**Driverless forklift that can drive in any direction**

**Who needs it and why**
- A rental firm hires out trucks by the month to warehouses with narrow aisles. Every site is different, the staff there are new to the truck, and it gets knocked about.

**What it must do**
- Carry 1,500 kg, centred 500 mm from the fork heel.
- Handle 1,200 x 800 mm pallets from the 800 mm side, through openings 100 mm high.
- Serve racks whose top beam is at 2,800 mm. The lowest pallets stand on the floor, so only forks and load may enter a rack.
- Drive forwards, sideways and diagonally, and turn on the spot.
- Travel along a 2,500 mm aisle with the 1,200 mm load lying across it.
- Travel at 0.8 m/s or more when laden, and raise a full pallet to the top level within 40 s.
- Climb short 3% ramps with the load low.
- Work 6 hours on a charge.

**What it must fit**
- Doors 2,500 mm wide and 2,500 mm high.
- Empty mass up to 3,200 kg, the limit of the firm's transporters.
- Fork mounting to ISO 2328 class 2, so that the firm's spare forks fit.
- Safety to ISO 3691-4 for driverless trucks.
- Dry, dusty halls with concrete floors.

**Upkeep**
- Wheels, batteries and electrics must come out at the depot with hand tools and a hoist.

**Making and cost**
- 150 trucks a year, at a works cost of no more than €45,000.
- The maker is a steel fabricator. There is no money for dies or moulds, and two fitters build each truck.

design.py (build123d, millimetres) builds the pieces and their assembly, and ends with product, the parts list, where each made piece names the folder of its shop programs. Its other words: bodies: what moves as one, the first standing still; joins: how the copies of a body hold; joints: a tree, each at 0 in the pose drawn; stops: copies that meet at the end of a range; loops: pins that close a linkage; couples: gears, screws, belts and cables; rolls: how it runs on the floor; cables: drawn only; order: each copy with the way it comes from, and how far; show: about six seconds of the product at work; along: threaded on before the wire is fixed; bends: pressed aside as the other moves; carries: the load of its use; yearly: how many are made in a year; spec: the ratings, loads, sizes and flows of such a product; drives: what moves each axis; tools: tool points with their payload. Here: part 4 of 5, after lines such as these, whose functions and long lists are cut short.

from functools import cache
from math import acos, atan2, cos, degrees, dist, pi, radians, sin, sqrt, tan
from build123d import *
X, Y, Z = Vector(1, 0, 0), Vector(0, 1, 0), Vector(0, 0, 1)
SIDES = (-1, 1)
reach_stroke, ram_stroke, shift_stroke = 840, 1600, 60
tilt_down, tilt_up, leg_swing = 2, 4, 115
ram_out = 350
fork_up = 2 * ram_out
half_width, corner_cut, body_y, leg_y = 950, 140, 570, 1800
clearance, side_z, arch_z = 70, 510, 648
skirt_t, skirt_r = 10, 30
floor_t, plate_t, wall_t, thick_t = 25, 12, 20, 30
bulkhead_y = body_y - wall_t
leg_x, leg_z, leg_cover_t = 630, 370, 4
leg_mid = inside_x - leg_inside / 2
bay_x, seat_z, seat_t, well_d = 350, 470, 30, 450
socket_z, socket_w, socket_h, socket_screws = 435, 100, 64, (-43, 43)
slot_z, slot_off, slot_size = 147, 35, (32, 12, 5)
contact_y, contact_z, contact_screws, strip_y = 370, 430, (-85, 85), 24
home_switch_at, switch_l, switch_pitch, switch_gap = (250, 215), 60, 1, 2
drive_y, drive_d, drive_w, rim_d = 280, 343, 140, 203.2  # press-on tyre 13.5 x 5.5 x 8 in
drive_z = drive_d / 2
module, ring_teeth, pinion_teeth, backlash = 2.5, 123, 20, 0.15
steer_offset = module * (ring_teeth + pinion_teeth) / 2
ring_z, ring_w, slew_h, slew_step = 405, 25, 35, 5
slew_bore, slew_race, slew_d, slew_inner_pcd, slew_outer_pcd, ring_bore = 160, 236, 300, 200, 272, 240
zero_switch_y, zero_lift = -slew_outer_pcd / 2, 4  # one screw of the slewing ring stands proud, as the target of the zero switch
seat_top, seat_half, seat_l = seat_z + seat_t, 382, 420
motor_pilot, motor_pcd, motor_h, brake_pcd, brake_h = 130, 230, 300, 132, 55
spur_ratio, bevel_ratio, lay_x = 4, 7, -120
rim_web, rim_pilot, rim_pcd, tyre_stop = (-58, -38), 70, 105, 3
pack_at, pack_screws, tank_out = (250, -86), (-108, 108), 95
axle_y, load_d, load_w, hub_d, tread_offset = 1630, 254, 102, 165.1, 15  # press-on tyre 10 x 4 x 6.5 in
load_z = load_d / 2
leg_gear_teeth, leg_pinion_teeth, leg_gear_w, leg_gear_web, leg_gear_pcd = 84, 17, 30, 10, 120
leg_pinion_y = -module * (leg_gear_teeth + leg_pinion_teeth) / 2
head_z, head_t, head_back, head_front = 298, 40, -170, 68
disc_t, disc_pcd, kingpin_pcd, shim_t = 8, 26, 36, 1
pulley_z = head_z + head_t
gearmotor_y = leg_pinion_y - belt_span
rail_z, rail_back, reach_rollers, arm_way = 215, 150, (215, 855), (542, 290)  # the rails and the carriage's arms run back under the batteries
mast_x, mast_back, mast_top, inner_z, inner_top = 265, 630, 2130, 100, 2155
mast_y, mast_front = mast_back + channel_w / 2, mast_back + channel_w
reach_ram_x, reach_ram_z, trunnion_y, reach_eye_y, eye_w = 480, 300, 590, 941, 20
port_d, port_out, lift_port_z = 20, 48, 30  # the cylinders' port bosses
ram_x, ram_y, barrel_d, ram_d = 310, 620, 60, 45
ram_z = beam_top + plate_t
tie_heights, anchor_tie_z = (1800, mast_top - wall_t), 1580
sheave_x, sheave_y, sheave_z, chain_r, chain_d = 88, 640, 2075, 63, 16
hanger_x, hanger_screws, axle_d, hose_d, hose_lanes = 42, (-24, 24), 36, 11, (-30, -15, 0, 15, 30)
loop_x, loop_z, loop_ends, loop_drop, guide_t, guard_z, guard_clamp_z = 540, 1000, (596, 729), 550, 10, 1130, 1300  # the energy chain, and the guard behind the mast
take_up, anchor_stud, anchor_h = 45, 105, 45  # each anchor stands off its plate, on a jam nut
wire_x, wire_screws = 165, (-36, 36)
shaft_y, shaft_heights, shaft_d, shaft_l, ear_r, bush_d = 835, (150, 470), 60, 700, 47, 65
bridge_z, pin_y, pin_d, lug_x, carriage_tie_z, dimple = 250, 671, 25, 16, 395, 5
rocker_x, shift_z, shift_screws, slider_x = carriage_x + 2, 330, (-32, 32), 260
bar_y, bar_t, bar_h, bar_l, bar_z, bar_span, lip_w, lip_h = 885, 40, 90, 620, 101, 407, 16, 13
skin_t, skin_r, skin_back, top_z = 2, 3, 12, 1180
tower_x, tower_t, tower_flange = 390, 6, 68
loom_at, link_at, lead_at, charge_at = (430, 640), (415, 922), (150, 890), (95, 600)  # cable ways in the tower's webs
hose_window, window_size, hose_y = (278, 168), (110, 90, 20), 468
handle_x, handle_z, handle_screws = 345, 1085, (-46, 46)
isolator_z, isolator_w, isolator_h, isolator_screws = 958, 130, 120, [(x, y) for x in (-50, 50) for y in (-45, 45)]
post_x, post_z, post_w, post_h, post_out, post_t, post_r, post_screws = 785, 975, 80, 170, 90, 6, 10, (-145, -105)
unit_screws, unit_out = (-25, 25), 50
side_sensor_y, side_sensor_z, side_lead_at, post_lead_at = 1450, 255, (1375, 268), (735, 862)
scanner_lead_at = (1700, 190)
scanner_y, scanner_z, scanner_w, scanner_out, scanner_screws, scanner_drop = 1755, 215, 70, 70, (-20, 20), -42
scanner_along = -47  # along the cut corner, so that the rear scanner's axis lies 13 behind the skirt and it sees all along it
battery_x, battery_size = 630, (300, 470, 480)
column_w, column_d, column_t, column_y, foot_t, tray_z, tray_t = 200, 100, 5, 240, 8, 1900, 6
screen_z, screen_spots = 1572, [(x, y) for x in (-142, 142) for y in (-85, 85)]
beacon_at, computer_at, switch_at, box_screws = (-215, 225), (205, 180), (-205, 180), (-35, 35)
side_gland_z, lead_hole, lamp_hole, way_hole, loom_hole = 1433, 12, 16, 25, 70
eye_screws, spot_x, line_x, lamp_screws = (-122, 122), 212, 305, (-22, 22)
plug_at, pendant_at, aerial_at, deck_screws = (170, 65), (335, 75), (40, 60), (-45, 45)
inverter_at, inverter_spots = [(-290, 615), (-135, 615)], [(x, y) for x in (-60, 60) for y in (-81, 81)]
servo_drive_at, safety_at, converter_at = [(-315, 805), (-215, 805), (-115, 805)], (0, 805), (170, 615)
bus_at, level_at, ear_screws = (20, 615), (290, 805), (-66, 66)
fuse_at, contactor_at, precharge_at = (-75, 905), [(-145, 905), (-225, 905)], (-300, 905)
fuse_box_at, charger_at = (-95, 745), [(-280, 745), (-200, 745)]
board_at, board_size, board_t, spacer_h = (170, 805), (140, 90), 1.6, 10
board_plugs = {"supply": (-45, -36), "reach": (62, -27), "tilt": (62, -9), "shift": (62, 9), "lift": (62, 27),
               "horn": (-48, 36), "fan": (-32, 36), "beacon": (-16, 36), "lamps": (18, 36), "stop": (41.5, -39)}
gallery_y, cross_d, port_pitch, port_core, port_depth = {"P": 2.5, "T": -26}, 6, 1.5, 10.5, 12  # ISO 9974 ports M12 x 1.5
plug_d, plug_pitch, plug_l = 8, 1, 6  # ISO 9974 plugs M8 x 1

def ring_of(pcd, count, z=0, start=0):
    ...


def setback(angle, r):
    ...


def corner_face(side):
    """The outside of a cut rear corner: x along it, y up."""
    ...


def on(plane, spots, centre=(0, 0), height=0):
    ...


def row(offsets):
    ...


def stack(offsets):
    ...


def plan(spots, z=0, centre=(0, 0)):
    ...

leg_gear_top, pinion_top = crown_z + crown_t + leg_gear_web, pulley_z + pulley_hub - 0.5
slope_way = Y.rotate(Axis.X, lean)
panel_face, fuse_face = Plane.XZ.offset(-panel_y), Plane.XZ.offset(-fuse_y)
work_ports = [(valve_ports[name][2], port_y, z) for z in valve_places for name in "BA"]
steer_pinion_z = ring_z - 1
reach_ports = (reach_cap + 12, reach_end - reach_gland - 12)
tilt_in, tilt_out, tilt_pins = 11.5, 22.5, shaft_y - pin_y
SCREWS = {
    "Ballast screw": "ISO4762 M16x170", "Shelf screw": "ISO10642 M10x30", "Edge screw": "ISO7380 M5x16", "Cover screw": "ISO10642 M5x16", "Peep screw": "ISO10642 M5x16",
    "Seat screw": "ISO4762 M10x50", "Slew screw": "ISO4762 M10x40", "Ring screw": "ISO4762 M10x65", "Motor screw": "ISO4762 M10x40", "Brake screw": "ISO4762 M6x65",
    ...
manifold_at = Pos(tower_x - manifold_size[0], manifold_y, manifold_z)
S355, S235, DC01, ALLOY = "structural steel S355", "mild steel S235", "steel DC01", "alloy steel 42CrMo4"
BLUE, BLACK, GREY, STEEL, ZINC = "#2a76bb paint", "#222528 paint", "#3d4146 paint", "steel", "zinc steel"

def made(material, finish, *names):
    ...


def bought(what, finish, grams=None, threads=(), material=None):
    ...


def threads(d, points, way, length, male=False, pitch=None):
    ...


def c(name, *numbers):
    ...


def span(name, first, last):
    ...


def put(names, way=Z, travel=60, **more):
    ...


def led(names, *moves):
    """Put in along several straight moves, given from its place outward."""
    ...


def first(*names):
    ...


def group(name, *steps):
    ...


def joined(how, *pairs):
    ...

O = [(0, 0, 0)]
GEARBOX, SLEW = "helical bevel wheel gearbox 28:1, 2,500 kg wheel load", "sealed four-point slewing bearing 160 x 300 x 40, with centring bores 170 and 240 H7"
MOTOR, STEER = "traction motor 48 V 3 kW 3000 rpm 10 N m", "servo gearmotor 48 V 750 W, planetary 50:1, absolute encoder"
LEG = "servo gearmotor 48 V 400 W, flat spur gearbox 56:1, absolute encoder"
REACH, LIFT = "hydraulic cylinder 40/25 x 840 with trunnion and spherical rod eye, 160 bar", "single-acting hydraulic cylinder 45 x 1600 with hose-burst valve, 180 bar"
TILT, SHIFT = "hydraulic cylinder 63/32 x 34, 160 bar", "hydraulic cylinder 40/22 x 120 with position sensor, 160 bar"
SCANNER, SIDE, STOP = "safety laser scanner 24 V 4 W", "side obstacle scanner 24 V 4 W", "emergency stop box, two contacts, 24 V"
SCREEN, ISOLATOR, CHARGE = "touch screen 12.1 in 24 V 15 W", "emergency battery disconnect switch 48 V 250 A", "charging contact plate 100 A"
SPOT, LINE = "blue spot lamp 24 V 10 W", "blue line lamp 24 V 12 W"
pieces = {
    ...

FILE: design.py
    **made(S235, BLACK, "Backrest post", "Backrest rail", "Backrest slat", "Column", "Head tray", "Hood stiffener"),
    **made(DC01, BLACK, "Left hood", "Left hood back", "Left hood front", "Right hood", "Right hood back", "Right hood front", "Front cover", "Screen box", "Box floor", "Box roof", "Box lid"),
    **made(DC01, GREY, "Door"),
    **made(ALLOY, "blackened steel", "Ring gear", "Steer pinion", "Leg gear", "Leg pinion", "Sheave axle", "Tilt pin"),
    **made("steel C45", "blackened steel", "Wheel spacer", "Sheave spacer", "Chain sheave", "Slew pilot"),
    **made(S355, ZINC, "Clamp disc", "Kingpin disc"),
    **made("hardened shaft steel", "chrome", "Slide shaft"),
    **made("acetal (POM)", "white plastic", "Hose pulley"),
    **made("acetal (POM)", "black plastic", "Hose clamp"),
    **made("aluminium 5052-H32", "aluminium", "Edge carrier", "Panel"),
    **made("aluminium 6061-T6", "aluminium", "Manifold"),
    **made("FR4", "green plastic", "Valve board"),
    **{name: {"bought": size} for name, size in SCREWS.items()},
    "Barrel nut": {"bought": "ISO4032 M10"}, "Rod nut": {"bought": "ISO7040 M16"}, "Anchor nut": {"bought": "ISO7040 M16"},
    "Jam nut": {"bought": "ISO4032 M16"}, "Gearmotor washer": {"bought": "ISO7089 M10"}, "Zero washer": bought("spacer washer 10.5 x 17 x 4", ZINC),
    "Kingpin shim": bought("shim ring DIN 988 50 x 62 x 1, picked for the preload", STEEL), "Pinion spacer": bought("ground spacer ring 25.2 x 35 x 6", STEEL),
    "Pinion washer": bought("end washer 8.4 x 30 x 2.5", ZINC), "Pulley washer": bought("washer ISO 7093 10", ZINC), "Pin washer": bought("washer ISO 7093 10", ZINC),
    "Clamp washer": bought("washer ISO 7093 6", ZINC),
    "Sheave washer": bought("washer ISO 7093 12", ZINC), "Leg key": bought("parallel key DIN 6885 8 x 7 x 16", STEEL),
    "Buffer": bought("polyurethane buffer 30 x 30 with M8 stud", "black rubber", 35, threads(8, O, -Z, 10, True), "TPU"),
    **{f"{name} grommet": bought(f"rubber grommet for a {d} mm hole in {t} mm", "black rubber", material="rubber EPDM") for name, d, t in (
        ("Leg", lead_hole, skirt_t), ("Bulkhead", lead_hole + 2, wall_t), ("Loom", loom_hole, tower_t), ("Column", way_hole, column_t), ("Lamp", lamp_hole, column_t), ("Hood", lead_hole, skin_t))},
    "Skirt grommet": bought("oval rubber grommet for a 32 x 12 slot in 10 mm", "black rubber", material="rubber EPDM"),
    "Hose grommet": bought("rubber grommet for a 110 x 90 window in 2 mm", "black rubber", material="rubber EPDM"),
    "Proximity switch": bought("inductive proximity switch M12 x 1, flush, range 3 mm, 24 V", "nickel", 30, threads(12, [(0, 0, 2)], Z, switch_l - 12, True, switch_pitch)),
    "Switch nut": bought("thin nut M12 x 1", "nickel", 4, threads(12, O, Z, 4, False, switch_pitch)),
    "Safety edge": bought("pressure-sensitive foam safety bumper 24 V, two channels, mitred", "black rubber", 2600, material="rubber EPDM"),
    "Gear case": bought(GEARBOX, GREY, 42000, threads(10, ring_of(slew_outer_pcd, 8, ring_z), -Z, 18)),
    "Gear input": bought(GEARBOX, STEEL, 1400), "Gear layshaft": bought(GEARBOX, STEEL, 5000),
    "Gear output": bought(GEARBOX, STEEL, 8000, threads(12, ring_of(rim_pcd, 6, rim_web[0]), -Z, 18)),
    "Drive tyre": bought("polyurethane press-on tyre 343 x 140 x 203.2", "#c8743a plastic", 14000),
    "Load tyre": bought("polyurethane press-on tyre 254 x 102 x 165.1", "#c8743a plastic", 6500),
    "Slew outer": bought(SLEW, STEEL, 7000), "Slew inner": bought(SLEW, STEEL, 5800, threads(10, ring_of(slew_inner_pcd, 6, slew_h + slew_step), -Z, 26)),
    "Traction stator": bought(MOTOR, BLACK, 24000, threads(6, ring_of(brake_pcd, 3, motor_h), -Z, 16)), "Traction rotor": bought(MOTOR, STEEL, 10000),
    "Traction brake": bought("spring-applied brake 24 V 30 W, 32 N m", ZINC, 5500, threads(4, plan(row(wire_screws), brake_h), -Z, 10)),
    "Traction encoder": bought("incremental magnetic encoder 5 V, two independent outputs", "black plastic", 200),
    "Steer gearmotor": bought(STEER, "aluminium", 6800),
    "Steer shaft": bought(STEER, STEEL, 600, threads(8, [(0, 0, steer_pinion_z + 0.5 - seat_top)], Z, 19)),
    "Leg gearmotor": bought(LEG, "aluminium", 12500), "Leg shaft": bought(LEG, STEEL, 1000, threads(10, [(0, 0, pinion_top)], -Z, 22)),
    "Leg pulley": bought("toothed belt pulley 8M, 34 teeth, 21 wide, bore 25", STEEL, 950), "Leg belt": bought("toothed belt 8M 640 x 21, carbon cord", "black rubber", 65),
    "Wheel bearing inner": bought("ball bearing 6209-2RS C4", STEEL, 160), "Wheel bearing outer": bought("ball bearing 6209-2RS C4", STEEL, 260),
    "Pinion bearing inner": bought("ball bearing 6305-2RS", STEEL, 90), "Pinion bearing outer": bought("ball bearing 6305-2RS", STEEL, 140),
    "Sheave bearing inner": bought("double-row ball bearing 3206-2RS", STEEL, 110), "Sheave bearing outer": bought("double-row ball bearing 3206-2RS", STEEL, 180),
    "Taper cone": bought("sealed tapered roller bearing 32013", STEEL, 420), "Taper cup": bought("sealed tapered roller bearing 32013", STEEL, 210),
    "Mast roller": bought("combined mast roller bearing 101.2 x 50 x 28, 28 kN, side roller adjustable by 1.5 mm", STEEL, 1550),
    "Roller shim": bought("shim ring DIN 988 50 x 62 x 1.5, picked for the side play", STEEL),
    "Slide bush": bought("PTFE-lined wrapped bronze bush 60 x 65 x 25", "bronze", 100), "Pivot bush": bought("PTFE-lined flanged bronze bush 60 x 65 x 21.5", "bronze", 110),
    "Reach barrel": bought(REACH, BLACK, 6200), "Reach rod": bought(REACH, "chrome", 3700),
    "Lift barrel": bought(LIFT, BLACK, 13500), "Lift ram": bought(LIFT, "chrome", 23000, threads(16, [(0, 0, inner_top - ram_z)], -Z, 32)),
    "Tilt barrel": bought(TILT, BLACK, 1900), "Tilt rod": bought(TILT, "chrome", 1600),
    "Shift barrel": bought(SHIFT, BLACK, 1800, threads(8, plan(stack(shift_screws)), -Z, 18)),
    "Shift rod": bought(SHIFT, "chrome", 900, threads(16, [(0, 0, slider_x - rocker_x)], Z, 48, True)),
    "Chain anchor": bought("leaf chain anchor BL544 with adjusting stud M16 x 105", ZINC, 330, threads(16, O, -Z, anchor_stud, True)),
    "Fork": bought("forged fork ISO 2328 2A 100 x 40 x 1150 with tip sensors 24 V", BLACK, 49000, material=ALLOY),
    "Wire sensor": bought("draw-wire encoder 3 m, two channels, CANopen Safety, 24 V", "aluminium", 520), "Pallet camera": bought("depth camera 24 V 10 W", GREY, 750),
    "Power pack": bought("hydraulic power pack 48 V 3 kW, 3.7 cc gear pump, 11 l tank, filter, relief valve 160 bar", GREY, 42000),
    "Valve": bought("proportional solenoid valve ISO 4401-02, 24 V 20 W, with pilot-operated load checks and port reliefs", "blackened steel", 1100),
    "Lift valve": bought("lifting and lowering seat valve ISO 4401-02, 24 V 20 W, with pressure compensator, manual lowering knob and B as gauge port", "blackened steel", 1200),
    "Pressure sensor": bought("pressure sensor 250 bar, M12 x 1.5, CAN, 24 V", "stainless steel", 70, threads(12, O, -Z, 10, True, port_pitch)),
    "Tank plug": bought("port plug M8 x 1 with captive NBR seal", ZINC, 6, threads(plug_d, O, -Z, plug_l, True, plug_pitch)),
    "Tilt sensor": bought("inclinometer 0.1 degree, CAN, 24 V", "aluminium", 90),
    "Level sensor": bought("two-axis inclinometer 0.1 degree, two channels, CANopen Safety, 24 V", "aluminium", 90),
    "Angle sensor": bought("non-contact absolute angle sensor 24 V, two channels, in a bearing cap", "aluminium", 260),
    "Angle magnet": bought("screw-in sensor magnet M8", "nickel", 9, threads(8, O, -Z, disc_t, True)),
    "Hose fitting": bought("straight hose fitting M12 x 1.5 with captive NBR seal", ZINC, 25, threads(12, O, -Z, 10, True, port_pitch)),
    "Port plug": bought("port plug M12 x 1.5 with captive NBR seal", ZINC, 18, threads(12, O, -Z, 10, True, port_pitch)),
    "Fan": bought("fan 120 x 38, 24 V 6 W", "black plastic", 300), "Horn": bought("voice alarm speaker 24 V 5 W", "black plastic", 220),
    "Battery": bought("LiFePO4 traction pack 25.6 V 280 Ah in a steel case, with protection board, thermistors and CAN", GREY, 110000),
    "Inverter": bought("AC motor inverter 48 V 250 A, CAN, with enable input", "black plastic", 1700), "Servo drive": bought("servo drive 48 V 30 A peak, CAN, safe torque off", "aluminium", 480),
    "Safety controller": bought("safety controller 24 V 6 W, two channels, with relay outputs 6 A, speed monitor and CANopen Safety", "yellow plastic", 450), "Converter": bought("isolated DC-DC converter 48 V to 24 V 500 W, each output fused", "aluminium", 900),
    "Contactor": bought("main contactor 48 V 250 A with mirror contact, coil 24 V", "black plastic", 750), "Fuse holder": bought("slow fuse 160 A 80 V in its holder", "white plastic", 160),
    "Fuse box": bought("fuse box 80 V with minus bar, fuses of 125, 3 x 25 and 15 A", "white plastic", 480), "Charge contactor": bought("charging contactor 48 V 100 A, coil 24 V", "black plastic", 380),
    "Precharge unit": bought("precharge relay with resistor 48 V 20 ohm, coil 24 V", "aluminium", 240), "Bus block": bought("distribution block for 24 V and CAN, each branch fused", "light grey plastic", 280),
    "Board spacer": bought("hex spacer M3 x 10, male and female", "brass", 2, threads(3, O, -Z, 5.5, True) + threads(3, [(0, 0, spacer_h)], -Z, 7)),
    "Battery plug": bought("battery connector 160 A with handle", "#b8402f plastic", 650, threads(6, plan(row(deck_screws)), Z, 12)),
    "Pendant": bought("hand control pendant 24 V in its dock", "#ee8a3c plastic", 600, threads(6, plan(row(deck_screws)), Z, 12)),
    "Aerial": bought("Wi-Fi aerial with M12 stud", "light grey plastic", 70, threads(12, O, -Z, 10, True)),
    "Gland": bought("cable gland M20 x 1.5", "nickel", 35, threads(20, O, -Z, 13, True, 1.5)), "Gland nut": bought("gland lock nut M20 x 1.5", "nickel", 8, threads(20, O, Z, 5, False, 1.5)),
    "Screen": bought(SCREEN, "black plastic", 2400, threads(4, plan(screen_spots), Z, 7)), "Screen glass": bought(SCREEN, "#b4c6f5 plastic", 220),

    **{name: bought(f"{kind} 22 mm 24 V", finish, 40, threads(22, O, -Z, 14, True, 1.5)) for name, kind, finish in (
        ("Button", "push button", "light grey plastic"), ("Stop button", "latching emergency stop button, two contacts,", "red plastic"), ("Start button", "push button", "green plastic"))},
    "Button nut": bought("button ring nut M22 x 1.5", "black plastic", 4, threads(22, O, Z, 6, False, 1.5)),
    "Computer": bought("fanless industrial computer with Wi-Fi and CAN, 24 V 60 W", "aluminium", 2200, threads(5, plan(stack(box_screws)), Z, 12)),
    "Network switch": bought("Ethernet switch, 8 ports, 24 V 5 W", GREY, 500, threads(5, plan(stack(box_screws)), Z, 12)),
    "Beacon": bought("blue signal beacon 24 V 6 W", "#a9a4ff plastic", 400, threads(5, plan(row(box_screws)), Z, 12)),
    "Navigation head": bought("navigation camera with lidar 24 V 20 W", BLACK, 2600, threads(6, plan(row(eye_screws)), Z, 12)),
    "Spot lamp": bought(SPOT, BLACK, 600, threads(6, plan(stack(lamp_screws)), Z, 12)), "Spot lens": bought(SPOT, "#8fa8ff plastic", 30),
    "Line lamp": bought(LINE, BLACK, 350, threads(6, plan(stack(lamp_screws)), Z, 12)), "Line lens": bought(LINE, "#8fa8ff plastic", 12),
    "Handle": bought("bridge handle 92 mm", "black plastic", 40, threads(5, plan(stack(handle_screws)), Z, 12)),
    "Isolator": bought(ISOLATOR, "black plastic", 700, threads(5, plan(isolator_screws), Z, 12)), "Isolator knob": bought(ISOLATOR, "#b5284a plastic", 60),
    "Stop base": bought(STOP, "black plastic", 140, threads(5, plan(row(unit_screws)), Z, 12)), "Stop lid": bought(STOP, "#ecd070 plastic", 80), "Stop knob": bought(STOP, "red plastic", 30),
    "Side sensor": bought(SIDE, "#ecd070 plastic", 420, threads(5, plan(row(unit_screws)), Z, 12)), "Side sensor hood": bought(SIDE, "black plastic", 40),
    "Scanner": bought(SCANNER, "#2f5f96 paint", 220, threads(5, plan(row(scanner_screws)), Z, 12)), "Scanner hood": bought(SCANNER, "black plastic", 40),
    "Charge socket": bought("charging socket 48 V 160 A", "#a8a8a8 plastic", 380),
    "Charge plate": bought(CHARGE, "black plastic", 280), "Plus strip": bought(CHARGE, "copper", 370), "Minus strip": bought(CHARGE, "copper", 370),
}

HANDS = ((1, -1, "left"), (2, 1, "right"))
pair = lambda name, k: c(name, 2 * k - 1, 2 * k)
nth = lambda name, k, count: span(name, count * (k - 1) + 1, count * k)

bodies = {
    "chassis": [],
    "drive case": ["Gear case-1", "Ring gear-1", "Slew outer-1", "Zero washer-1", *span("Ring screw", 1, 8)],
    "drive wheel": ["Gear output-1", "Drive rim-1", "Drive tyre-1", *span("Rim screw", 1, 6)],
    "layshaft": ["Gear layshaft-1"],
    "traction rotor": ["Gear input-1", "Traction rotor-1"],
    "steer pinion": ["Steer shaft-1", "Steer pinion-1", "Pinion washer-1", "Pinion screw-1"],
    "reach carriage": ["Reach base-1", "Reach tie-1", "Anchor tie-1", "Mast shield-1", "Wire post-1", "Hose arm-1", "Hose guard-1", "Clamp bar-1", "Wire sensor-2", *c("Wire screw", 3, 4),
                       *(n for name in ("Roller stub", "Roller shim", "Mast roller", "Barrel screw", "Barrel nut") for n in span(name, 1, 4)),
                       *(n for name in ("Hose clamp", "Clamp washer", "Clamp screw") for n in c(name, 1, 2, 5, 6, 7, 8)),
                       *(n for name in ("Reach rod", "Eye screw", "Reach side", "Reach beam", "Mast cheek", "Reach lug", "Ram pad", "Outer channel", "Mast tie", "Lift barrel", "Chain anchor", "Anchor nut", "Jam nut")
                         for n in c(name, 1, 2))],
    "inner mast": ["Mast head-1", "Sheave axle-1", *span("Hanger screw", 1, 4), *span("Roller stub", 5, 8), *span("Roller shim", 5, 8), *span("Mast roller", 5, 8),
                   *(n for name in ("Inner channel", "Inner tie", "Lift ram", "Ram screw", "Sheave hanger", "Sheave spacer", "Sheave bearing inner", "Sheave washer", "Sheave screw") for n in c(name, 1, 2))],
    "hose pulley": ["Hose pulley-1"],
    "carriage": ["Carriage bridge-1", "Carriage tie-1", "Tilt pin-1", "Pin washer-1", "Pin screw-1", *span("Roller stub", 9, 12), *span("Roller shim", 9, 12), *span("Mast roller", 9, 12), *c("Chain anchor", 3, 4), *c("Anchor nut", 3, 4), *c("Jam nut", 3, 4),
                 *c("Carriage side", 1, 2), *c("Tilt lug", 1, 2), *c("Pivot bush", 1, 2), "Clamp bar-2", *c("Hose clamp", 3, 4), *c("Clamp washer", 3, 4), *c("Clamp screw", 3, 4)],
    "tilt barrel": ["Tilt barrel-1"],
    "tilt rod": ["Tilt rod-1"],
    "rocker": ["Shift barrel-1", *c("Rocker plate", 1, 2), *c("Slide shaft", 1, 2), *span("Shaft screw", 1, 4), *c("Shift screw", 1, 2)],
    "fork frame": ["Shift rod-1", "Rod nut-1", "Pallet camera-1", "Tilt sensor-1", *c("Angle screw", 5, 6), *span("Slide bush", 1, 4), *span("Backrest slat", 1, 5), *span("Backrest screw", 1, 4),
                   *(n for name in ("Slider", "Fork bar", "Fork", "Fork screw", "Backrest post", "Backrest rail", "Camera screw") for n in c(name, 1, 2))],
}
for k, s, hand in HANDS:
    bodies |= {
        f"{hand} bracket": [f"Kingpin-{k}", f"Wheel arm-{k}", f"Stub axle-{k}", f"Leg gear-{k}", f"Wheel spacer-{k}", f"Kingpin shim-{k}", f"Clamp disc-{k}", f"Kingpin disc-{k}", f"Angle magnet-{k}", *nth("Gear screw", k, 6), *nth("Axle screw", k, 3),
                            *nth("Kingpin screw", k, 3), *pair("Wheel bearing inner", k), *pair("Taper cone", k)],
        f"{hand} wheel": [f"Load hub-{k}", f"Load tyre-{k}", *pair("Wheel bearing outer", k)],
        f"{hand} pinion": [f"Leg pinion-{k}", f"Pinion spacer-{k}", *pair("Pinion bearing inner", k), *(f"{name}-{k}" for name in ("Leg key", "Leg pulley", "Pulley washer", "Pulley screw"))],
        f"{hand} gearmotor": [f"Leg shaft-{k}", *(f"{name}-{k + 2}" for name in ("Leg key", "Leg pulley", "Pulley washer", "Pulley screw"))],
        f"{hand} sheave": [f"Chain sheave-{k}", f"Sheave bearing outer-{k}"],
    }


def joint(name, kind, parent, child, point, axis, limits=None):
    return {"name": name, "type": kind, "on": parent, "moves": child, "at": list(point), "axis": list(axis), **({"range": list(limits)} if limits else {})}


ram_range = (-ram_out, ram_stroke - ram_out)
joints = [
    joint("steer", "hinge", "chassis", "drive case", (0, drive_y, seat_z - 20), Z, (-180, 180)),
    joint("traction", "hinge", "drive case", "drive wheel", (-90, drive_y, drive_z), X),
    joint("layshaft", "hinge", "drive case", "layshaft", (lay_x, drive_y, 320), Z),
    joint("traction rotor", "hinge", "drive case", "traction rotor", (0, drive_y, ring_z), Z),
    joint("steer pinion", "hinge", "chassis", "steer pinion", (-steer_offset, drive_y, seat_z), Z),
    joint("reach", "slide", "chassis", "reach carriage", (0, mast_y, rail_z), Y, (0, reach_stroke)),
    joint("lift", "slide", "reach carriage", "inner mast", (0, mast_y, 700), Z, ram_range),
    joint("carriage", "slide", "inner mast", "carriage", (0, mast_y, 1050), Z, ram_range),
    joint("hose pulley", "hinge", "inner mast", "hose pulley", (0, sheave_y, sheave_z + ram_out), X),
    joint("tilt", "hinge", "carriage", "rocker", (0, shaft_y, shaft_heights[1] + fork_up), X, (-tilt_down, tilt_up)),
    joint("tilt barrel", "hinge", "carriage", "tilt barrel", (0, pin_y, shaft_heights[0] + fork_up), X),
    joint("tilt rod", "slide", "tilt barrel", "tilt rod", (0, pin_y + 60, shaft_heights[0] + fork_up), Y, (-tilt_in, tilt_out)),
    joint("shift", "slide", "rocker", "fork frame", (0, shaft_y, shift_z + fork_up), X, (-shift_stroke, shift_stroke)),
]
couples = [
    {"follows": "layshaft", "drive": "traction", "ratio": bevel_ratio, "between": ["Gear layshaft-1", "Gear output-1"], "unit": True},
    {"follows": "traction rotor", "drive": "layshaft", "ratio": -spur_ratio, "between": ["Gear input-1", "Gear layshaft-1"], "unit": True},
    {"follows": "steer pinion", "drive": "steer", "ratio": -ring_teeth / pinion_teeth, "between": ["Steer pinion-1", "Ring gear-1"]},
    {"follows": "carriage", "drive": "lift", "ratio": 1, "cable": True},  # the chains: the forks rise twice as far as the rams
]
drives = [
    {"joint": "traction", "by": ["Traction stator-1", "Traction rotor-1"], "rated": 260, "peak": 750, "speed": 335, "brake": True, "with": "steer"},
    {"joint": "steer", "by": ["Steer gearmotor-1", "Steer shaft-1"], "rated": 650, "peak": 1000, "speed": 58},  # 2.39 N m x 50 x 6.15 x 0.9; swivelling the laden wheel at a standstill takes about 520
    {"joint": "reach", "by": ["Reach barrel-2", "Reach rod-2"], "rated": 20000, "peak": 24000, "speed": 80},  # both cylinders; a port relief of 100 bar keeps their push to this; one is named
    {"joint": "lift", "by": ["Lift barrel-2", "Lift ram-2"], "rated": 45000, "peak": 50000, "speed": 50},  # seat valves hold it; both rams, of which one is named
    {"joint": "tilt", "by": ["Tilt barrel-1", "Tilt rod-1"], "rated": 13000, "peak": 15500, "speed": 2},  # load checks hold it
    {"joint": "shift", "by": ["Shift barrel-1", "Shift rod-1"], "rated": 10000, "peak": 14000, "speed": 50},
]
for k, s, hand in HANDS:
    joints += [
        joint(f"{hand} steer", "hinge", "chassis", f"{hand} bracket", (s * leg_mid, axle_y, head_z + 20), Z, (-leg_swing, leg_swing)),
        joint(f"{hand} wheel", "hinge", f"{hand} bracket", f"{hand} wheel", (s * (leg_mid - tread_offset), axle_y, load_z), X),
        joint(f"{hand} pinion", "hinge", "chassis", f"{hand} pinion", (s * leg_mid, axle_y + leg_pinion_y, head_z + 20), Z),
        joint(f"{hand} gearmotor", "hinge", "chassis", f"{hand} gearmotor", (s * leg_mid, axle_y + gearmotor_y, head_z), Z),
        joint(f"{hand} sheave", "hinge", "inner mast", f"{hand} sheave", (s * sheave_x, sheave_y, sheave_z + ram_out), X),
    ]
    couples += [
        {"follows": f"{hand} pinion", "drive": f"{hand} steer", "ratio": -leg_gear_teeth / leg_pinion_teeth, "between": [f"Leg pinion-{k}", f"Leg gear-{k}"]},
        {"follows": f"{hand} gearmotor", "drive": f"{hand} pinion", "between": c("Leg pulley", k + 2, k), "belt": f"Leg belt-{k}"},
    ]
    drives.append({"joint": f"{hand} steer", "by": [f"Leg gearmotor-{k}", f"Leg shaft-{k}"], "rated": 300, "peak": 500, "speed": 60})  # the servo drive limits the peak

stops = [{"joint": name, "at": end, "between": between} for name, ends, between in (
    ("reach", (0, reach_stroke), ["Reach rod-2", "Reach barrel-2"]), ("lift", ram_range, ["Lift ram-2", "Lift barrel-2"]),
    ("shift", (-shift_stroke, shift_stroke), ["Shift rod-1", "Shift barrel-1"])) for end in ends]

joins = joined("weld", ("Floor-1", ["Skirt-1", "Bulkhead-1", *c("Bay wall", 1, 2), *c("Leg spine", 1, 2)]), ("Bulkhead-1", ["Skirt-1", *c("Bay wall", 1, 2), *c("Leg spine", 1, 2)]),
               ("Reach base-1", ["Reach tie-1", *c("Mast cheek", 1, 2), *c("Reach side", 1, 2)]),
               *((tie, c("Outer channel", 1, 2)) for tie in ("Anchor tie-1", "Mast tie-1", "Mast tie-2")), ("Mast shield-1", c("Mast tie", 1, 2)),
               *((tie, c("Inner channel", 1, 2)) for tie in ("Inner tie-1", "Inner tie-2", "Mast head-1")),
               ("Carriage bridge-1", [*c("Carriage side", 1, 2), *c("Tilt lug", 1, 2)]), ("Carriage tie-1", c("Carriage side", 1, 2)),
               *((bar, c("Slider", 1, 2)) for bar in c("Fork bar", 1, 2)), *((rail, [*c("Backrest post", 1, 2), *span("Backrest slat", 1, 5)]) for rail in c("Backrest rail", 1, 2)),
               ("Column-1", ["Column foot-1", "Head tray-1", "Box floor-1", "Box roof-1"]), ("Screen box-1", ["Box floor-1", "Box roof-1"]),
               ("Deck-1", "Isolator plate-1"), ("Anchor tie-1", "Clamp bar-1"), ("Carriage tie-1", "Clamp bar-2"),
               ("Anchor tie-1", "Hose guard-1"), ("Outer channel-2", "Hose arm-1"), ("Bulkhead-1", "Hose post-1"), ("Reach beam-1", "Wire post-1"))
joins += joined("press", ("Drive rim-1", "Drive tyre-1"), ("Drive seat-1", "Slew pilot-1"), *((f"Roller stub-{n}", f"Mast roller-{n}") for n in range(1, 13))) + joined("glue", ("Safety edge-1", "Edge carrier-1"))
for k, s, hand in HANDS:
    hood = f"{hand.title()} hood"
    joins += joined("weld", ("Skirt-1", [f"Leg side-{k}", f"Leg spine-{k}", f"Bay wall-{k}"]), (f"Bay wall-{k}", f"Ledge-{k + 4}"),
                    (f"Leg spine-{k}", [f"Leg sole-{k}", f"Leg tie-{k}", f"Leg nose-{k}", f"Reach rail-{k}", f"Ledge-{k + 1}"]),
                    (f"Leg side-{k}", [f"Leg sole-{k}", f"Leg tie-{k}", f"Leg nose-{k}", f"Ledge-{3 * k - 2}"]),
                    (f"Wheel arm-{k}", [f"Kingpin-{k}", f"Stub axle-{k}"]),
                    (f"Mast cheek-{k}", ["Reach tie-1", f"Reach beam-{k}"]), (f"Reach beam-{k}", [f"Reach side-{k}", f"Ram pad-{k}"]), (f"Outer channel-{k}", [f"Mast cheek-{k}", "Reach base-1"]),
                    (f"Reach side-{k}", [f"Reach lug-{k}", *pair("Roller stub", k)]), (f"Inner channel-{k}", pair("Roller stub", k + 2)), (f"Carriage side-{k}", pair("Roller stub", k + 4)),
                    (f"{hood}-1", [f"{hood} back-1", f"{hood} front-1"]), (f"Hood stiffener-{k}", [f"{hood}-1", f"{hood} front-1"]))
    joins += joined("press", (f"Load hub-{k}", [f"Load tyre-{k}", *pair("Wheel bearing outer", k)]), (f"Kingpin-{k}", pair("Taper cone", k)),
                    (f"Steering head-{k}", pair("Taper cup", k)), (f"Leg pinion-{k}", pair("Pinion bearing inner", k)),
                    (f"Chain sheave-{k}", f"Sheave bearing outer-{k}"), (f"Carriage side-{k}", f"Pivot bush-{k}"), (f"Slider-{k}", pair("Slide bush", k)))


def rings(name, n):
    return [f"{name} inner-{n}", f"{name} outer-{n}"]


def leg_steps(k, s, hand):
    out, (low, high) = s * X, (2 * k - 1, 2 * k)
    pulley = lambda n: [put(f"Leg key-{n}"), put(f"Leg pulley-{n}"), put(f"Pulley washer-{n}"), put(f"Pulley screw-{n}")]
    return [
        group(f"{hand} wheel", first(f"Load hub-{k}"), put(f"Load tyre-{k}", -out, 120), put(rings("Wheel bearing", low), out), put(f"Wheel spacer-{k}", -out, 100), put(rings("Wheel bearing", high), -out)),
        group(f"{hand} head", first(f"Steering head-{k}"), put([f"Taper cup-{low}", f"Taper cone-{low}"], -Z), put([f"Taper cup-{high}", f"Taper cone-{high}"]),
              put(rings("Pinion bearing", low), -Z), put(f"Pinion spacer-{k}"), put(rings("Pinion bearing", high)), put(f"Leg pinion-{k}", -Z, 90), *pulley(k)),
        group(f"{hand} steering", first(f"Wheel arm-{k}"), put(f"Stub axle-{k}", -out), put(f"Kingpin-{k}"), put(f"Leg gear-{k}", Z, 80), put(nth("Gear screw", k, 6)),
              put(f"@{hand} head", Z, 90), put(f"Kingpin shim-{k}"), put(f"Kingpin disc-{k}"), put(f"Angle magnet-{k}"), put(nth("Kingpin screw", k, 3)), put(f"Angle sensor-{k}"), put(pair("Angle screw", k)),
              put(f"@{hand} wheel", -out, 220), put(f"Clamp disc-{k}", -out), put(nth("Axle screw", k, 3), -out)),
        put(f"@{hand} steering", Z, 400), put(nth("Head screw", k, 6), Z, 110),
        group(f"{hand} gearmotor", first(f"Leg gearmotor-{k}", f"Leg shaft-{k}"), *pulley(k + 2)),
        put(f"@{hand} gearmotor", Z, 320), put(nth("Gearmotor washer", k, 4), Z, 300), put(nth("Gearmotor screw", k, 4), Z, 300),
        {"put": [f"Leg belt-{k}"], "in_place": "wound"},  # it is laid over both pulleys with the gearmotor slid forward in its slots
    ]


def hose_clamp(k, way=-Y):
    """The cap is drawn tight once the hoses lie in their grooves."""
    return [put(f"Hose clamp-{2 * k - 1}", way), put(f"Hose clamp-{2 * k}", way), put(pair("Clamp washer", k), way), put(pair("Clamp screw", k), way)]


def each_side(steps):
    return [step for k, s, hand in HANDS for step in steps(k, s * X, hand)]


order = [
    first("Floor-1"), put(c("Bay wall", 1, 2)), put(c("Leg spine", 1, 2)), *each_side(lambda k, out, hand: [put(f"Reach rail-{k}", -out)]), put("Bulkhead-1", Z, 450), put("Hose post-1", Y), put("Skirt-1", -Y, 600),
    *each_side(lambda k, out, hand: [put(f"Ledge-{k + 4}", Z, 200), put(f"Leg sole-{k}", out), put(f"Ledge-{k + 1}", out), put(f"Leg side-{k}", out),
                                     put(f"Ledge-{3 * k - 2}", Z, 120), put(f"Leg tie-{k}"), put(f"Leg nose-{k}", Y)]),
    put("Edge carrier-1", -Y, 600), put(span("Edge screw", 1, 8), -Z, 20), put("Safety edge-1", -Y, 620),
    *(put(pair("Ballast", n), Z, 600) for n in (1, 2, 3)), put(span("Ballast screw", 1, 4), Z, 450),
    *each_side(lambda k, out, hand: [group(f"{hand} reach cylinder", first(f"Reach barrel-{k}", f"Reach rod-{k}"), put(f"Trunnion block-{2 * k - 1}", -X), put(f"Trunnion block-{2 * k}", X)),
                                     put(f"@{hand} reach cylinder", Y, 600)]),
    put(span("Trunnion screw", 1, 8), Y, 80), put(c("Buffer", 1, 2), Y), *hose_clamp(5, Y),
    put(["Wire sensor-1", "Proximity switch-2", "Bulkhead grommet-1"], Y, 70), put(c("Wire screw", 1, 2), Y), put("Switch nut-2", -Y), *each_side(lambda k, out, hand: [put(pair("Leg grommet", k), out)]),
    *(put(f"Skirt grommet-{k}", corner_face(s).z_dir) for k, s, _ in HANDS),
    put(c("Shelf", 1, 2), Z, 320), put(span("Shelf screw", 1, 8), Z, 200),
    *(step for hand in HANDS for step in leg_steps(*hand)),
    group("drive wheel", first("Drive rim-1"), put("Drive tyre-1", X, 160)),
    group("seat", first("Drive seat-1"), put("Slew pilot-1", -Z), put(["Steer gearmotor-1", "Steer shaft-1"], Z, 120), put(span("Servo screw", 1, 4)), put("Steer pinion-1", -Z), put("Pinion washer-1", -Z), put("Pinion screw-1", -Z),
          put("Proximity switch-1"), put("Switch nut-1")),
    group("drive unit", first("Gear case-1", "Gear input-1", "Gear layshaft-1", "Gear output-1"), put("@drive wheel", X, 250), put(span("Rim screw", 1, 6), X, 150), put("Ring gear-1", Z, 100),
          put(["Slew outer-1", "Slew inner-1"], Z, 100), put("Zero washer-1"), put(span("Ring screw", 1, 8), Z, 90), put("@seat", Z, 120), put(span("Slew screw", 1, 6)),
          put(["Traction stator-1", "Traction rotor-1"], Z, 90), put(span("Motor screw", 1, 4)), put("Traction brake-1", Z, 90), put(span("Brake screw", 1, 3), Z, 80),
          put("Traction encoder-1"), put(c("Encoder screw", 1, 2))),
    put("@drive unit", Z, 680), put(span("Seat screw", 1, 6)), put("Power pack-1", Z, 420), put(c("Pack screw", 1, 2)),
    group("fuse panel", first("Fuse panel-1"), put([*c("Contactor", 1, 2), "Precharge unit-1", "Fuse holder-1", "Fuse box-1", *c("Charge contactor", 1, 2)], -Y), put(span("Unit screw", 13, 26), -Y)),
    put("@fuse panel", Z, 450), put(c("Fuse panel screw", 1, 2)),
    group("right tower", first("Manifold-1"), put(span("Hose fitting", 1, 7) + ["Pressure sensor-1"], Y), put(c("Hose fitting", 8, 9)), put(c("Port plug", 1, 2), -Z), put(span("Tank plug", 1, 4), -Y), put([*span("Valve", 1, 3), "Lift valve-1"], -X),
          put(span("Valve screw", 1, 16), -X), put("Right tower-1", X), put(c("Manifold screw", 1, 2) + span("Loom grommet", 5, 8), X)),
    group("left tower", first("Left tower-1"), put(["Fan-1", "Horn-1"], X), put(c("Fan screw", 1, 2) + c("Horn screw", 1, 2), X), put(span("Loom grommet", 1, 4), -X)),
    led("@right tower", 80 * X, 820 * Z), led("@left tower", -60 * X, 820 * Z),
    *each_side(lambda k, out, hand: [led(pair("Tower screw", k), 30 * Z, 60 * out)]),
    group("panel", first("Panel-1"), put([*c("Inverter", 1, 2), *span("Servo drive", 1, 3), "Safety controller-1", "Converter-1", "Bus block-1", "Level sensor-1", *span("Board spacer", 1, 6)], -Y),
          put(span("Inverter screw", 1, 8) + span("Unit screw", 1, 12) + c("Unit screw", 27, 28), -Y), put("Valve board-1", -Y), put(span("Board screw", 1, 6), -Y)),
    put("@panel", Z, 680), *each_side(lambda k, out, hand: [put(pair("Panel screw", k), out, 30)]), put(c("Battery", 1, 2), Z, 820), put(span("Battery screw", 1, 8), Z, 30),
    group("deck", first("Deck-1"), put("Isolator plate-1", -Z), put(["Isolator-1", "Isolator knob-1"], -Y, 120), put(span("Isolator screw", 1, 4), Y),
          put(["Battery plug-1", "Pendant-1", "Aerial-1", *c("Gland", 1, 2)]), put(span("Plug screw", 1, 4) + c("Gland nut", 1, 2), -Z)),
    put("@deck", Z, 300), put(span("Deck screw", 1, 4)), put("Front cover-1", Z, 700), put("Hose grommet-1", slope_way),
    *each_side(lambda k, out, hand: [
        group(f"{hand} hood", first(f"{hand.title()} hood-1"), put(f"{hand.title()} hood back-1", -Y), put(f"{hand.title()} hood front-1", Y), put(f"Hood stiffener-{k}", -Z, 420),
              put([f"Sensor post-{k}", f"Hood grommet-{k}"], Y), put(pair("Post screw", k), Y), put([f"Stop base-{k}", f"Stop lid-{k}", f"Stop knob-{k}"]), put(pair("Sensor screw", k), -Z, 30)),
        put(f"@{hand} hood", Z, 720)]),
    put(span("Hood screw", 1, 4)), put(span("Hood screw", 5, 8), -Y), put(span("Front screw", 1, 8), Y),
    group("door", first("Door-1"), put(c("Handle", 1, 2), -Y), put(span("Handle screw", 1, 4), Y)),
    put("@door", -Y, 80), put(span("Door screw", 1, 4), -Y),
    group("column", first("Column-1"), put("Column foot-1", -Z), put(["Box floor-1", "Box roof-1"], -Y, 120), put("Screen box-1", -Y, 340), put("Head tray-1"),
          put(span("Column grommet", 1, 6), -Y, 260), put(c("Lamp grommet", 1, 2), Y),
          put(["Screen-1", "Screen glass-1"], -Y, 80), put(span("Screen screw", 1, 4), Y, 30), put([*span("Button", 1, 3), "Stop button-1", "Start button-1"], -Y),
          led(c("Button nut", 1, 2), 70 * Y, -130 * X, 280 * Y), led(span("Button nut", 3, 5), 70 * Y, 130 * X, 280 * Y),
          put(c("Gland", 3, 4), -Z), put(c("Gland nut", 3, 4), Z, 20), put("Gland-5", -X), put("Gland nut-5", X, 20), put("Beacon-1", -X, 180), put(c("Box screw", 5, 6), -Z, 30),
          put(["Computer-1", "Network switch-1"], Y, 220), put(span("Box screw", 1, 4), -Z), put("Box lid-1", Y), put(span("Lid screw", 1, 4), Y), put("Navigation head-1"),
          *(put([f"{kind} lamp-{k}", f"{kind} lens-{k}"]) for kind in ("Spot", "Line") for k in (1, 2)), put(span("Lamp screw", 1, 10), -Z, 25)),
    put("@column", Z, 120), put(span("Foot screw", 1, 4), Z, 30),
    group("outer mast", first("Anchor tie-1"), put(c("Outer channel", 1, 2), Y, 150), put(c("Mast tie", 1, 2), -Y, 150), put("Mast shield-1", -Y), put("Clamp bar-1", Y), put("Hose guard-1", -Z), put("Hose arm-1", X)),
    *(group(f"anchor {n}", first(f"Chain anchor-{n}"), put(f"Jam nut-{n}", -Z, 70)) for n in range(1, 5)),
    group("reach carriage", first("Reach base-1"), put(c("Mast cheek", 1, 2)), put("Reach tie-1", -Y), put(c("Reach beam", 1, 2)), put(c("Reach side", 1, 2)), put(c("Reach lug", 1, 2), Y),
          put([*c("Ram pad", 1, 2), "Wire post-1"]), put("@outer mast", Y, 300), *each_side(lambda k, out, hand: [put(pair("Roller stub", k), out)]), *each_side(lambda k, out, hand: [put(pair("Roller shim", k), out), put(pair("Mast roller", k), out)]),
          put("@anchor 1", Z, 70), put("@anchor 2", Z, 70), put("Wire sensor-2"), put(c("Wire screw", 3, 4), Z, 25), put(c("Anchor nut", 1, 2), -Z), *hose_clamp(1), *hose_clamp(3), *hose_clamp(4)),
    put("@reach carriage", Y, 1700), put(c("Eye screw", 1, 2)),
    *each_side(lambda k, out, hand: [group(f"{hand} rail stop", first(f"Rail stop-{k}"), put(f"Buffer-{k + 2}", -Y)), put(f"@{hand} rail stop", Y, 80), put(pair("Stop screw", k), -out)]),
    *(put([f"Lift barrel-{k}", f"Lift ram-{k}"], Z, 1900) for k in (1, 2)),
    put(span("Barrel screw", 1, 4), -Y, 40), put(span("Barrel nut", 1, 4), -Y, 25),
    group("carriage", first("Carriage bridge-1"), put(c("Tilt lug", 1, 2), -Z), *each_side(lambda k, out, hand: [put(f"Carriage side-{k}", out)]), put("Carriage tie-1", Y), put("Clamp bar-2", -Y),
          *each_side(lambda k, out, hand: [put(pair("Roller stub", k + 4), out)]), *each_side(lambda k, out, hand: [put(pair("Roller shim", k + 4), out), put([*pair("Mast roller", k + 4), f"Pivot bush-{k}"], out)]),
          put("@anchor 3", Z, 70), put("@anchor 4", Z, 70), put(c("Anchor nut", 3, 4), -Z), put(["Tilt barrel-1", "Tilt rod-1"], Y, 140), led("Tilt pin-1", -85 * X, -100 * Z),
          put("Pin washer-1", X, 20), put("Pin screw-1", X, 30), *hose_clamp(2)),
    *each_side(lambda k, out, hand: [group(f"{hand} sheave", first(f"Chain sheave-{k}"), put(rings("Sheave bearing", k), out))]),
    group("sheave block", first("Sheave axle-1"), put("Hose pulley-1", X, 160),
          *each_side(lambda k, out, hand: [put(f"Sheave hanger-{k}", out, 80), put(f"Sheave spacer-{k}", out), put(f"@{hand} sheave", out), put(f"Sheave washer-{k}", out), put(f"Sheave screw-{k}", out)])),
    group("inner mast", first("Inner tie-1"), put(c("Inner channel", 1, 2), Y), put("Inner tie-2", -Y), put("Mast head-1"),
          *each_side(lambda k, out, hand: [put(pair("Roller stub", k + 2), out)]), *each_side(lambda k, out, hand: [put(pair("Roller shim", k + 2), out), put(pair("Mast roller", k + 2), out)]),
          put("@sheave block", -Y, 160), put(span("Hanger screw", 1, 4)), put("@carriage", -Z, 900)),
    put("@inner mast", Z, 1750), put(c("Ram screw", 1, 2)),
    group("shifter", first("Rocker plate-2"), put(["Shift barrel-1", "Shift rod-1"], -X, 180), put(c("Shift screw", 1, 2), X)),
    group("fork frame", first("Slider-1"), put(c("Fork bar", 1, 2), Y), put("Slider-2", -Y), put(span("Slide bush", 1, 4), X)),
    put("@shifter", Y, 150), put("Rocker plate-1", Y, 150), led("@fork frame", 52 * X, 150 * Y),
    put("Slide shaft-2", X, 720), put(c("Shaft screw", 3, 4)),  # rocker plates and fork frame now hang on the upper shaft
    put("Slide shaft-1", X, 720), put(c("Shaft screw", 1, 2), -Z), put("Rod nut-1", X), put("Tilt sensor-1", -X), put(c("Angle screw", 5, 6), -X),
    *each_side(lambda k, out, hand: [put(f"Fork-{k}", out, 150)]), put(c("Fork screw", 1, 2)), put("Pallet camera-1", Y), put(c("Camera screw", 1, 2), Y),
    group("backrest", first("Backrest rail-1"), put(span("Backrest slat", 1, 5)), put("Backrest rail-2"), *each_side(lambda k, out, hand: [put(f"Backrest post-{k}", out)])),
    put("@backrest", Z, 450), *each_side(lambda k, out, hand: [put(pair("Backrest screw", k), out)]),
    *each_side(lambda k, out, hand: [put([f"Sensor post-{k + 2}", f"Scanner bracket-{k}"], out), put(pair("Post screw", k + 2) + pair("Bracket screw", k), out),
                                     put([f"Side sensor-{k}", f"Side sensor hood-{k}"]), put(pair("Sensor screw", k + 2), -Z, 30), put([f"Scanner-{k}", f"Scanner hood-{k}"], out), put(pair("Sensor screw", k + 4))]),
    put("Scanner bracket-3", corner_face(1).z_dir), put(c("Bracket screw", 5, 6), corner_face(1).z_dir), put(["Scanner-3", "Scanner hood-3"], corner_face(1).z_dir), put(c("Sensor screw", 13, 14)),
    put("Charge socket-1", corner_face(-1).z_dir, 90), put(c("Socket screw", 1, 2), corner_face(-1).z_dir), put(["Charge plate-1", "Plus strip-1", "Minus strip-1"], X), put(c("Contact screw", 1, 2), X),
    put(c("Leg cover", 1, 2), Z, 30), put(span("Cover screw", 1, 12), Z, 30), put("Peep cover-1", -Y), put(c("Peep screw", 1, 2), -Y),
]


# ---------------------------------------------------------------- cables, hoses and chains

def cable(d, finish, *way):
    """A cable along corners, which are rounded. It starts on the chassis; a body's name or a radius holds for the corners after it."""
    body, radius, corners = "chassis", 0, []
    for item in way:
        if isinstance(item, str):
            body = item
        elif isinstance(item, int):
            radius = item
        elif isinstance(item, dict):
            corners.append((body, Vector(*(item.get(axis, old) for axis, old in zip("xyz", corners[-1][1]))), max(radius, 3.2 * d)))
        else:
            corners.append((body, Vector(item), max(radius, 3.2 * d)))
    runs = [b[1] - a[1] for a, b in zip(corners, corners[1:])]
    through = [(*corners[0][:2], runs[0])]
    for (body, corner, radius), into, out in zip(corners[1:], runs, runs[1:]):
        back = setback(into.get_angle(out), radius)
        through += [(body, corner - into.normalized() * back, into), (body, corner + out.normalized() * back, out)]
    through.append((*corners[-1][:2], runs[-1]))
    apart = [b for a, b in zip([None] + through, through) if not a or (b[1] - a[1]).length > 0.5]
    return {"d": d, "finish": finish, "through": [[body, [round(v, 2) for v in p], [round(v, 4) for v in way.normalized()]] for body, p, way in apart]}


def to(**coordinates):
    """The next corner of a cable: it keeps the coordinates that aren't named."""
    return coordinates


def terminal(unit, x, z, height, face=panel_face):
    return on(face, [(x, z)], unit, height)[0]


def jumper(d, finish, a, b, y):
    """A lead between two terminals of a panel, which stands out to y."""
    return cable(d, finish, a, to(y=y), to(x=b.X, z=b.Z), b)


stud = lambda k, x: terminal(inverter_at[k], x, -45, 72)
signal_plug = lambda k, x: terminal(inverter_at[k], x, 54, 72)
servo_plug = lambda k, x: terminal(servo_drive_at[k], x, -42, 50)
safety_plug = lambda n, end: terminal(safety_at, 7 * n, 41 * end, 80)
supply_plug = lambda x: terminal(converter_at, x, -44, 58)
bus_plug = lambda x, end: terminal(bus_at, x, 31 * end, 40)
board_plug = lambda name: terminal(board_at, *board_plugs[name], spacer_h + board_t + 8.6)
fuse_stud = lambda x, end: terminal(fuse_at, x, 38 * end, 42, fuse_face)
contactor_stud = lambda k, x, end: terminal(contactor_at[k], x, 31 * end, 76, fuse_face)
precharge_stud = lambda x, end: terminal(precharge_at, x, 31 * end, 46, fuse_face)
branch_stud = lambda x, end: terminal(fuse_box_at, x, 38 * end, 36, fuse_face)
charger_stud = lambda k, x, end: terminal(charger_at[k], x, 31 * end, 56, fuse_face)
pole = lambda s, y: Vector(s * (battery_x - 110), drive_y + y, leg_z + battery_size[2] + 23.5)
port = lambda spot, way: manifold_at.position + Vector(spot) + 20 * way
low_slot = lambda s, height, x=0, z=slot_z: corner_face(s).from_local_coords((s * slot_off + x, z, height))
socket_stud = lambda x, up=0: corner_face(-1).from_local_coords((x, socket_z + socket_h / 2 - 2 + up, -50))

RED, DARK, ORANGE, PALE, HOSE = "red rubber", "black rubber", "orange rubber", "#9a9c9e rubber", "#17181a rubber"
core_d = 11  # one core of 25 mm2, or two of 4 mm2
lead_sag = 70  # the camera lead's slack for the side shift hangs between the carriage's sides
lug = -core_d / 2 * Y  # a cable that lies flat on its stud
loom_y, loom_z = loom_at
duct_y, over_z, camera_z, under_tie = 530, sheave_z + ram_out + chain_r, fork_up + 395, fork_up + carriage_tie_z - 30
rear_run, front_run, camera_y, banjo_z = sheave_y - chain_r, sheave_y + chain_r, bar_y + 20, reach_ram_z + port_out - 7
cap_port_y, rod_port_y = (trunnion_y + y for y in reach_ports)
lift_port = Vector(ram_x + port_out, ram_y, ram_z + lift_port_z)


def loom(s, lane, y=loom_y):
    """From the panel through a tower's web and past the battery's front, to above a leg's tunnel. Five lanes lie side by side."""
    shift = 11 * (lane - 2)
    return [to(y=y), to(z=loom_z + shift), to(x=s * (435 + shift)), to(y=duct_y), to(x=s * (860 + shift))]


def charging_way(s, sign):
    """From the fuse panel through a tower's web and behind a battery, the plus core under the minus core."""
    return [to(y=charge_at[0] - 10 + 7 * sign, z=charge_at[1] - 7 * sign), to(x=s * 410), to(x=s * 464, y=31), to(x=s * 790)]


def over_fuse_panel(n, end):
    """From the safety controller to a coil's terminal."""
    return [safety_plug(n, 1), to(y=400 + 4 * n), to(z=1060 + 7 * n), to(x=end.X, y=300), to(y=60), to(z=end.Z), end]


def chain_loop(lane):
    """Down the energy chain from its fixed end, and up to its moving end."""
    return [int(loop_ends[1] - loop_ends[0]) // 2, (loop_x + lane, loop_ends[0], loop_z - loop_drop), "reach carriage", to(y=loop_ends[1]), 0]


def to_the_carriage(lane):
    """Up through the front cover and over to the energy chain."""
    return [to(z=loop_z + 110 + lane), to(x=loop_x + lane, y=loop_ends[0]), *chain_loop(lane)]


def behind_the_ram(x):
    """From the energy chain to the foot of the hose guard."""
    return [to(z=guard_z + 60 + x), to(y=rear_run), to(x=x)]


def over_pulley(x):
    return ["inner mast", chain_r, (x, rear_run, over_z), to(y=front_run), 0, "carriage"]


def up_the_mast(x):
    return ["reach carriage", (x, rear_run, anchor_tie_z - 20), *over_pulley(x)]


def mast_hose(k):
    """From a work port through the energy chain and over the pulley."""
    start, lane = port(work_ports[k], Y), hose_lanes[k - 1]
    return [start, to(y=hose_y), to(x=218 + 14 * k, z=start.Z + 26 * (k % 2)), *to_the_carriage(15 - lane), *behind_the_ram(lane), *up_the_mast(lane)]


def reach_hose(k):
    return [port(work_ports[k], Y), to(y=hose_y), to(x=274 + 28 * k, z=port(work_ports[k], Y).Z - 37 * k), to(z=600), to(y=508, z=520)]


def to_rod_port(s):
    return [to(z=reach_ram_z - 5), to(x=s * 350), to(x=s * reach_ram_x, z=banjo_z), to(y=rod_port_y - port_d / 2)]


# 51.2 V from two packs in series, 130 A rated and 250 A peak, on single 25 mm2 cores through plug, disconnect, slow 160 A fuse and two contactors in series; the frame carries no current.
#   The precharge unit bridges the second contactor until the drives' capacitors are full.
#   traction inverter -> traction motor (63 A, 190 A peak); one output of the motor's encoder returns to it
#   pump inverter -> power pack (75 A)
#   three 25 A fuses -> 2 x 4 mm2 each -> servo drives -> rear (19 A, 30 A peak), left and right (10 A, 30 A peak) steering gearmotors; power and encoder share a cable
# Charging, up to 100 A: the socket and the contact plate each have two 25 mm2 cores and a contactor of their own, behind the 125 A fuse. Only the one that is in use is closed.
# 24 V from the converter, 20 A, fed ahead of the contactors through a 15 A fuse:
#   safety controller, two channels. Inputs: three stop buttons, three scanners, two side sensors, safety edge, the contactors' mirror contacts, the encoder's second output, both kingpins' angle sensors,
#     the rear steering's zero switch and, over CAN, the reach and lift encoders and the level sensor. These lock the drive and the pump.
#     Outputs: the five relay and contactor coils, the traction brake (1.3 A), both inverters' enable, the servo drives' safe torque off, and the supply of the valve coils.
#     A stop drops them all: the five drives are cut twice over, the brake closes, and every valve shuts, the lowering one too.
#   valve board -> eight valve coils (0.85 A each, current-controlled), fan, horn, lamps and beacon
#   computer -> screen, switch, navigation head, pendant, aerial, pallet camera
#   bus block -> 24 V and the computer's CAN to both inverters, three servo drives, valve board, both packs, reach and lift encoders, home switch, pressure sensor, level sensor and safety controller.
#     The pressure sensor weighs the load: 115 bar at 1,500 kg, and lifting stops at 127. The camera's lead takes CAN on to the tilt and side shift sensors.
cables = [
    # 51 V: plus pole, plug, disconnect, fuse, both contactors, inverters; their minus link and return; the link between the packs; precharge
    cable(core_d, RED, pole(1, -130), to(x=450), to(x=360, z=900), to(x=320, y=70, z=960), to(x=plug_at[0] + 10, y=plug_at[1], z=1060), to(z=top_z)),
    cable(core_d, RED, (plug_at[0] - 10, plug_at[1], top_z), to(z=1090), to(x=80, y=114.5, z=isolator_z), to(x=18)),
    cable(core_d, RED, (-18, 114.5, isolator_z), fuse_stud(8, 1) + lug),
    cable(core_d, RED, fuse_stud(-7, -1), to(y=contactor_stud(0, 0, -1).Y + lug.Y), contactor_stud(0, 18, -1) + lug),
    cable(core_d, RED, contactor_stud(0, -18, 1) + lug, contactor_stud(1, 18, 1) + lug),
    cable(core_d, RED, contactor_stud(1, -18, -1) + lug, to(x=-356, z=850), to(y=230), to(x=stud(0, 48).X, y=380), to(y=stud(0, 48).Y + lug.Y, z=720), to(z=stud(0, 48).Z + 8)),
    cable(core_d, RED, stud(1, 48) + lug, to(z=520), to(x=stud(0, 48).X), stud(0, 48) + lug),
    cable(core_d, DARK, stud(1, 24), to(y=425, z=530), to(x=stud(0, 24).X), stud(0, 24)),
    cable(core_d, DARK, pole(-1, -123), to(x=-450), to(x=-356, z=890), to(y=260), to(x=stud(0, 24).X - 8, y=390), to(x=stud(0, 24).X, y=stud(0, 24).Y + lug.Y, z=720), to(z=stud(0, 24).Z + 8)),
    cable(core_d, DARK, pole(-1, 130), to(x=-480), to(x=-420, z=910), to(x=420), to(x=480, z=pole(1, 130).Z), pole(1, 130)),
    jumper(5, RED, contactor_stud(1, -4, 1), precharge_stud(12, 1), 66), jumper(5, RED, contactor_stud(1, -4, -1), precharge_stud(12, -1), 62),
    # Three phases each to the traction motor and the pump motor
    *(cable(9, ORANGE, stud(1, -24 * k), to(y=385), to(z=660 + 15 * k), to(x=-45)) for k in range(3)),
    *(cable(9, ORANGE, stud(0, -24 * k), to(y=drive_y + pack_at[1] + 15 - 15 * k), to(z=1010), to(x=pack_at[0] - 112)) for k in range(3)),
    # Into the fuse box: plus, plus from behind the contactors, and minus
    cable(core_d, RED, fuse_stud(9, -1) + lug, branch_stud(40, 1) + lug),
    cable(core_d, RED, contactor_stud(1, 18, -1) + lug, to(z=820), to(x=branch_stud(0, 1).X - 30), branch_stud(0, 1) + lug),
    cable(core_d, DARK, pole(-1, -137), to(x=-450), to(x=-356, y=138, z=905), to(y=45), to(z=825), to(x=branch_stud(20, 1).X, z=branch_stud(20, 1).Z + 20), branch_stud(20, 1)),
    # From it: both charging contactors, socket and contact plate; the converter; each servo drive
    jumper(core_d, RED, branch_stud(-38, 1), charger_stud(1, -4, 1), 64),
    cable(core_d, RED, charger_stud(1, -17, 1) + lug, charger_stud(0, 12, 1) + lug),
    cable(core_d, RED, charger_stud(0, -10, -1) + lug, *charging_way(-1, 1), socket_stud(20, 128), socket_stud(20)),
    cable(core_d, DARK, branch_stud(-44, -1), to(y=charge_at[0] - 17), *charging_way(-1, -1), socket_stud(-20, 142), socket_stud(-20)),
    cable(core_d, RED, charger_stud(1, -10, -1) + lug, *charging_way(1, 1), to(x=830, y=90), to(y=contact_y - 7), to(z=contact_z), to(x=half_width)),
    cable(core_d, DARK, branch_stud(44, -1), to(y=charge_at[0] - 17), *charging_way(1, -1), to(x=830, y=90), to(y=contact_y + 7), to(z=contact_z), to(x=half_width)),
    cable(8, DARK, branch_stud(24, -1), to(y=60), to(x=118, z=660), to(y=330), to(x=supply_plug(-40).X, y=410, z=supply_plug(-40).Z), supply_plug(-40)),
    *(cable(core_d, DARK, branch_stud(14 * k - 26, -1), to(y=62 - 14 * k), to(x=-362, z=670 - 14 * k), to(y=290 + 40 * k), to(x=servo_plug(k, 16).X, y=400 + 8 * k, z=servo_plug(k, 16).Z), servo_plug(k, 16)) for k in range(3)),
    # Steering gearmotors, and the rear steering's zero switch
    cable(9, ORANGE, servo_plug(1, 0), to(y=420), to(x=-steer_offset, y=375, z=seat_top + 215), to(y=drive_y + 58)),
    *(cable(9, ORANGE, servo_plug(k, 0), *loom(s, 1, loom_y + 16), to(z=260), to(y=800), to(x=s * leg_mid, y=1000), to(y=axle_y + gearmotor_y - 208)) for s, k in zip(SIDES, (0, 2))),
    cable(4, DARK, servo_plug(1, -14), to(y=400), to(y=300, z=790), to(x=-115, y=215), to(x=-20, y=165), to(x=0, y=drive_y + zero_switch_y, z=700), to(z=seat_z + switch_l)),
    # The zero switch's signal runs on to the safety controller
    cable(4, DARK, safety_plug(0.5, 1), to(y=436), to(z=800), to(x=servo_plug(1, -22).X), to(z=servo_plug(1, -22).Z), servo_plug(1, -22)),
    # Safety inputs: leg scanners, side sensors, angle sensors, rear scanner, safety edge, stop boxes, traction encoder
    *(cable(6, DARK, safety_plug(s * 3.5, -1), *loom(s, 2), to(z=240), to(y=900), to(x=s * 916, y=1100), to(y=1640), to(y=scanner_lead_at[0], z=scanner_lead_at[1]),
            to(x=s * (half_width + scanner_out)), to(y=scanner_y - 30)) for s in SIDES),
    *(cable(6, DARK, safety_plug(s * 4.5, -1), *loom(s, 3), to(z=side_lead_at[1]), to(y=900), to(x=s * 912, y=1100), to(y=side_lead_at[0]),
            to(x=s * (half_width + unit_out)), to(y=side_sensor_y - 42)) for s in SIDES),
    *(cable(5, DARK, safety_plug(s * 2.5, -1), *loom(s, 0), to(z=300), to(y=1000), to(x=s * 880, y=1150, z=pulley_z + 12), to(y=axle_y - 30), to(x=s * (leg_mid + 45))) for s in SIDES),
    cable(6, DARK, safety_plug(5.5, -1), *loom(1, 4), to(z=slot_z), to(y=200), low_slot(1, -50, 8), low_slot(1, scanner_out, 8), low_slot(1, scanner_out, 8, 195),
          low_slot(1, scanner_out, scanner_along + 30 - slot_off, 195)),
    cable(5, DARK, safety_plug(-5.5, -1), *loom(-1, 4), to(z=slot_z), to(y=200), low_slot(-1, -50), low_slot(-1, 22), to(z=clearance)),
    *(cable(6, DARK, safety_plug(s * 5.5, 1), to(y=434), to(z=930), to(x=s * 440), to(x=s * 520, y=500, z=post_lead_at[1]), to(x=s * post_lead_at[0]), to(y=bulkhead_y + unit_out), to(z=post_z)) for s in SIDES),
    cable(5, PALE, safety_plug(1.5, 1), to(y=400), to(x=0, y=360, z=872), to(y=drive_y + 29)),
    # Safety outputs: brake; each contactor's coil and mirror contact; precharge and on to the charging contactors; enables; safe torque off; the valve coils' supply
    cable(5, DARK, safety_plug(-0.5, 1), to(y=420), to(y=390, z=828), to(y=drive_y + 75)),
    *(cable(5, DARK, *over_fuse_panel(-1.5 - k, contactor_stud(k, 4, 1))) for k in range(2)),
    cable(6, DARK, *over_fuse_panel(-3.5, precharge_stud(-12, 1))),
    jumper(5, DARK, precharge_stud(-12, -1), charger_stud(0, -12, 1), 60), jumper(4, DARK, charger_stud(0, 12, -1), charger_stud(1, 12, -1), 78),
    *(jumper(5, DARK, safety_plug(k - 1.5, -1), signal_plug(k, 8), 414 - 8 * k) for k in range(2)),
    jumper(4, DARK, safety_plug(-4.5, 1), servo_plug(2, 37), 446), *(jumper(4, DARK, servo_plug(k, -37), servo_plug(k - 1, 37), 474) for k in (1, 2)),
    jumper(7, DARK, safety_plug(4.5, 1), board_plug("stop"), 424),
    # 24 V to safety controller, valve board and bus block
    jumper(6, DARK, supply_plug(-20), safety_plug(1.5, -1), 414),
    cable(6, DARK, supply_plug(0), to(y=455), to(z=700), to(x=board_plug("supply").X, z=board_plug("supply").Z), board_plug("supply")),
    jumper(8, DARK, supply_plug(20), bus_plug(44, -1), 440),
    # CAN: both inverters, with the traction encoder's lead; the servo drives; valve board; both packs; pressure sensor; reach encoder and home switch; lift encoder; safety controller; level sensor
    jumper(5, PALE, bus_plug(-46, 1), signal_plug(1, 0), 438), jumper(5, PALE, signal_plug(1, -20), signal_plug(0, 0), 438),
    cable(5, PALE, signal_plug(1, -10), to(y=450), to(y=405, z=700), to(z=872), to(y=drive_y), to(x=-29)),
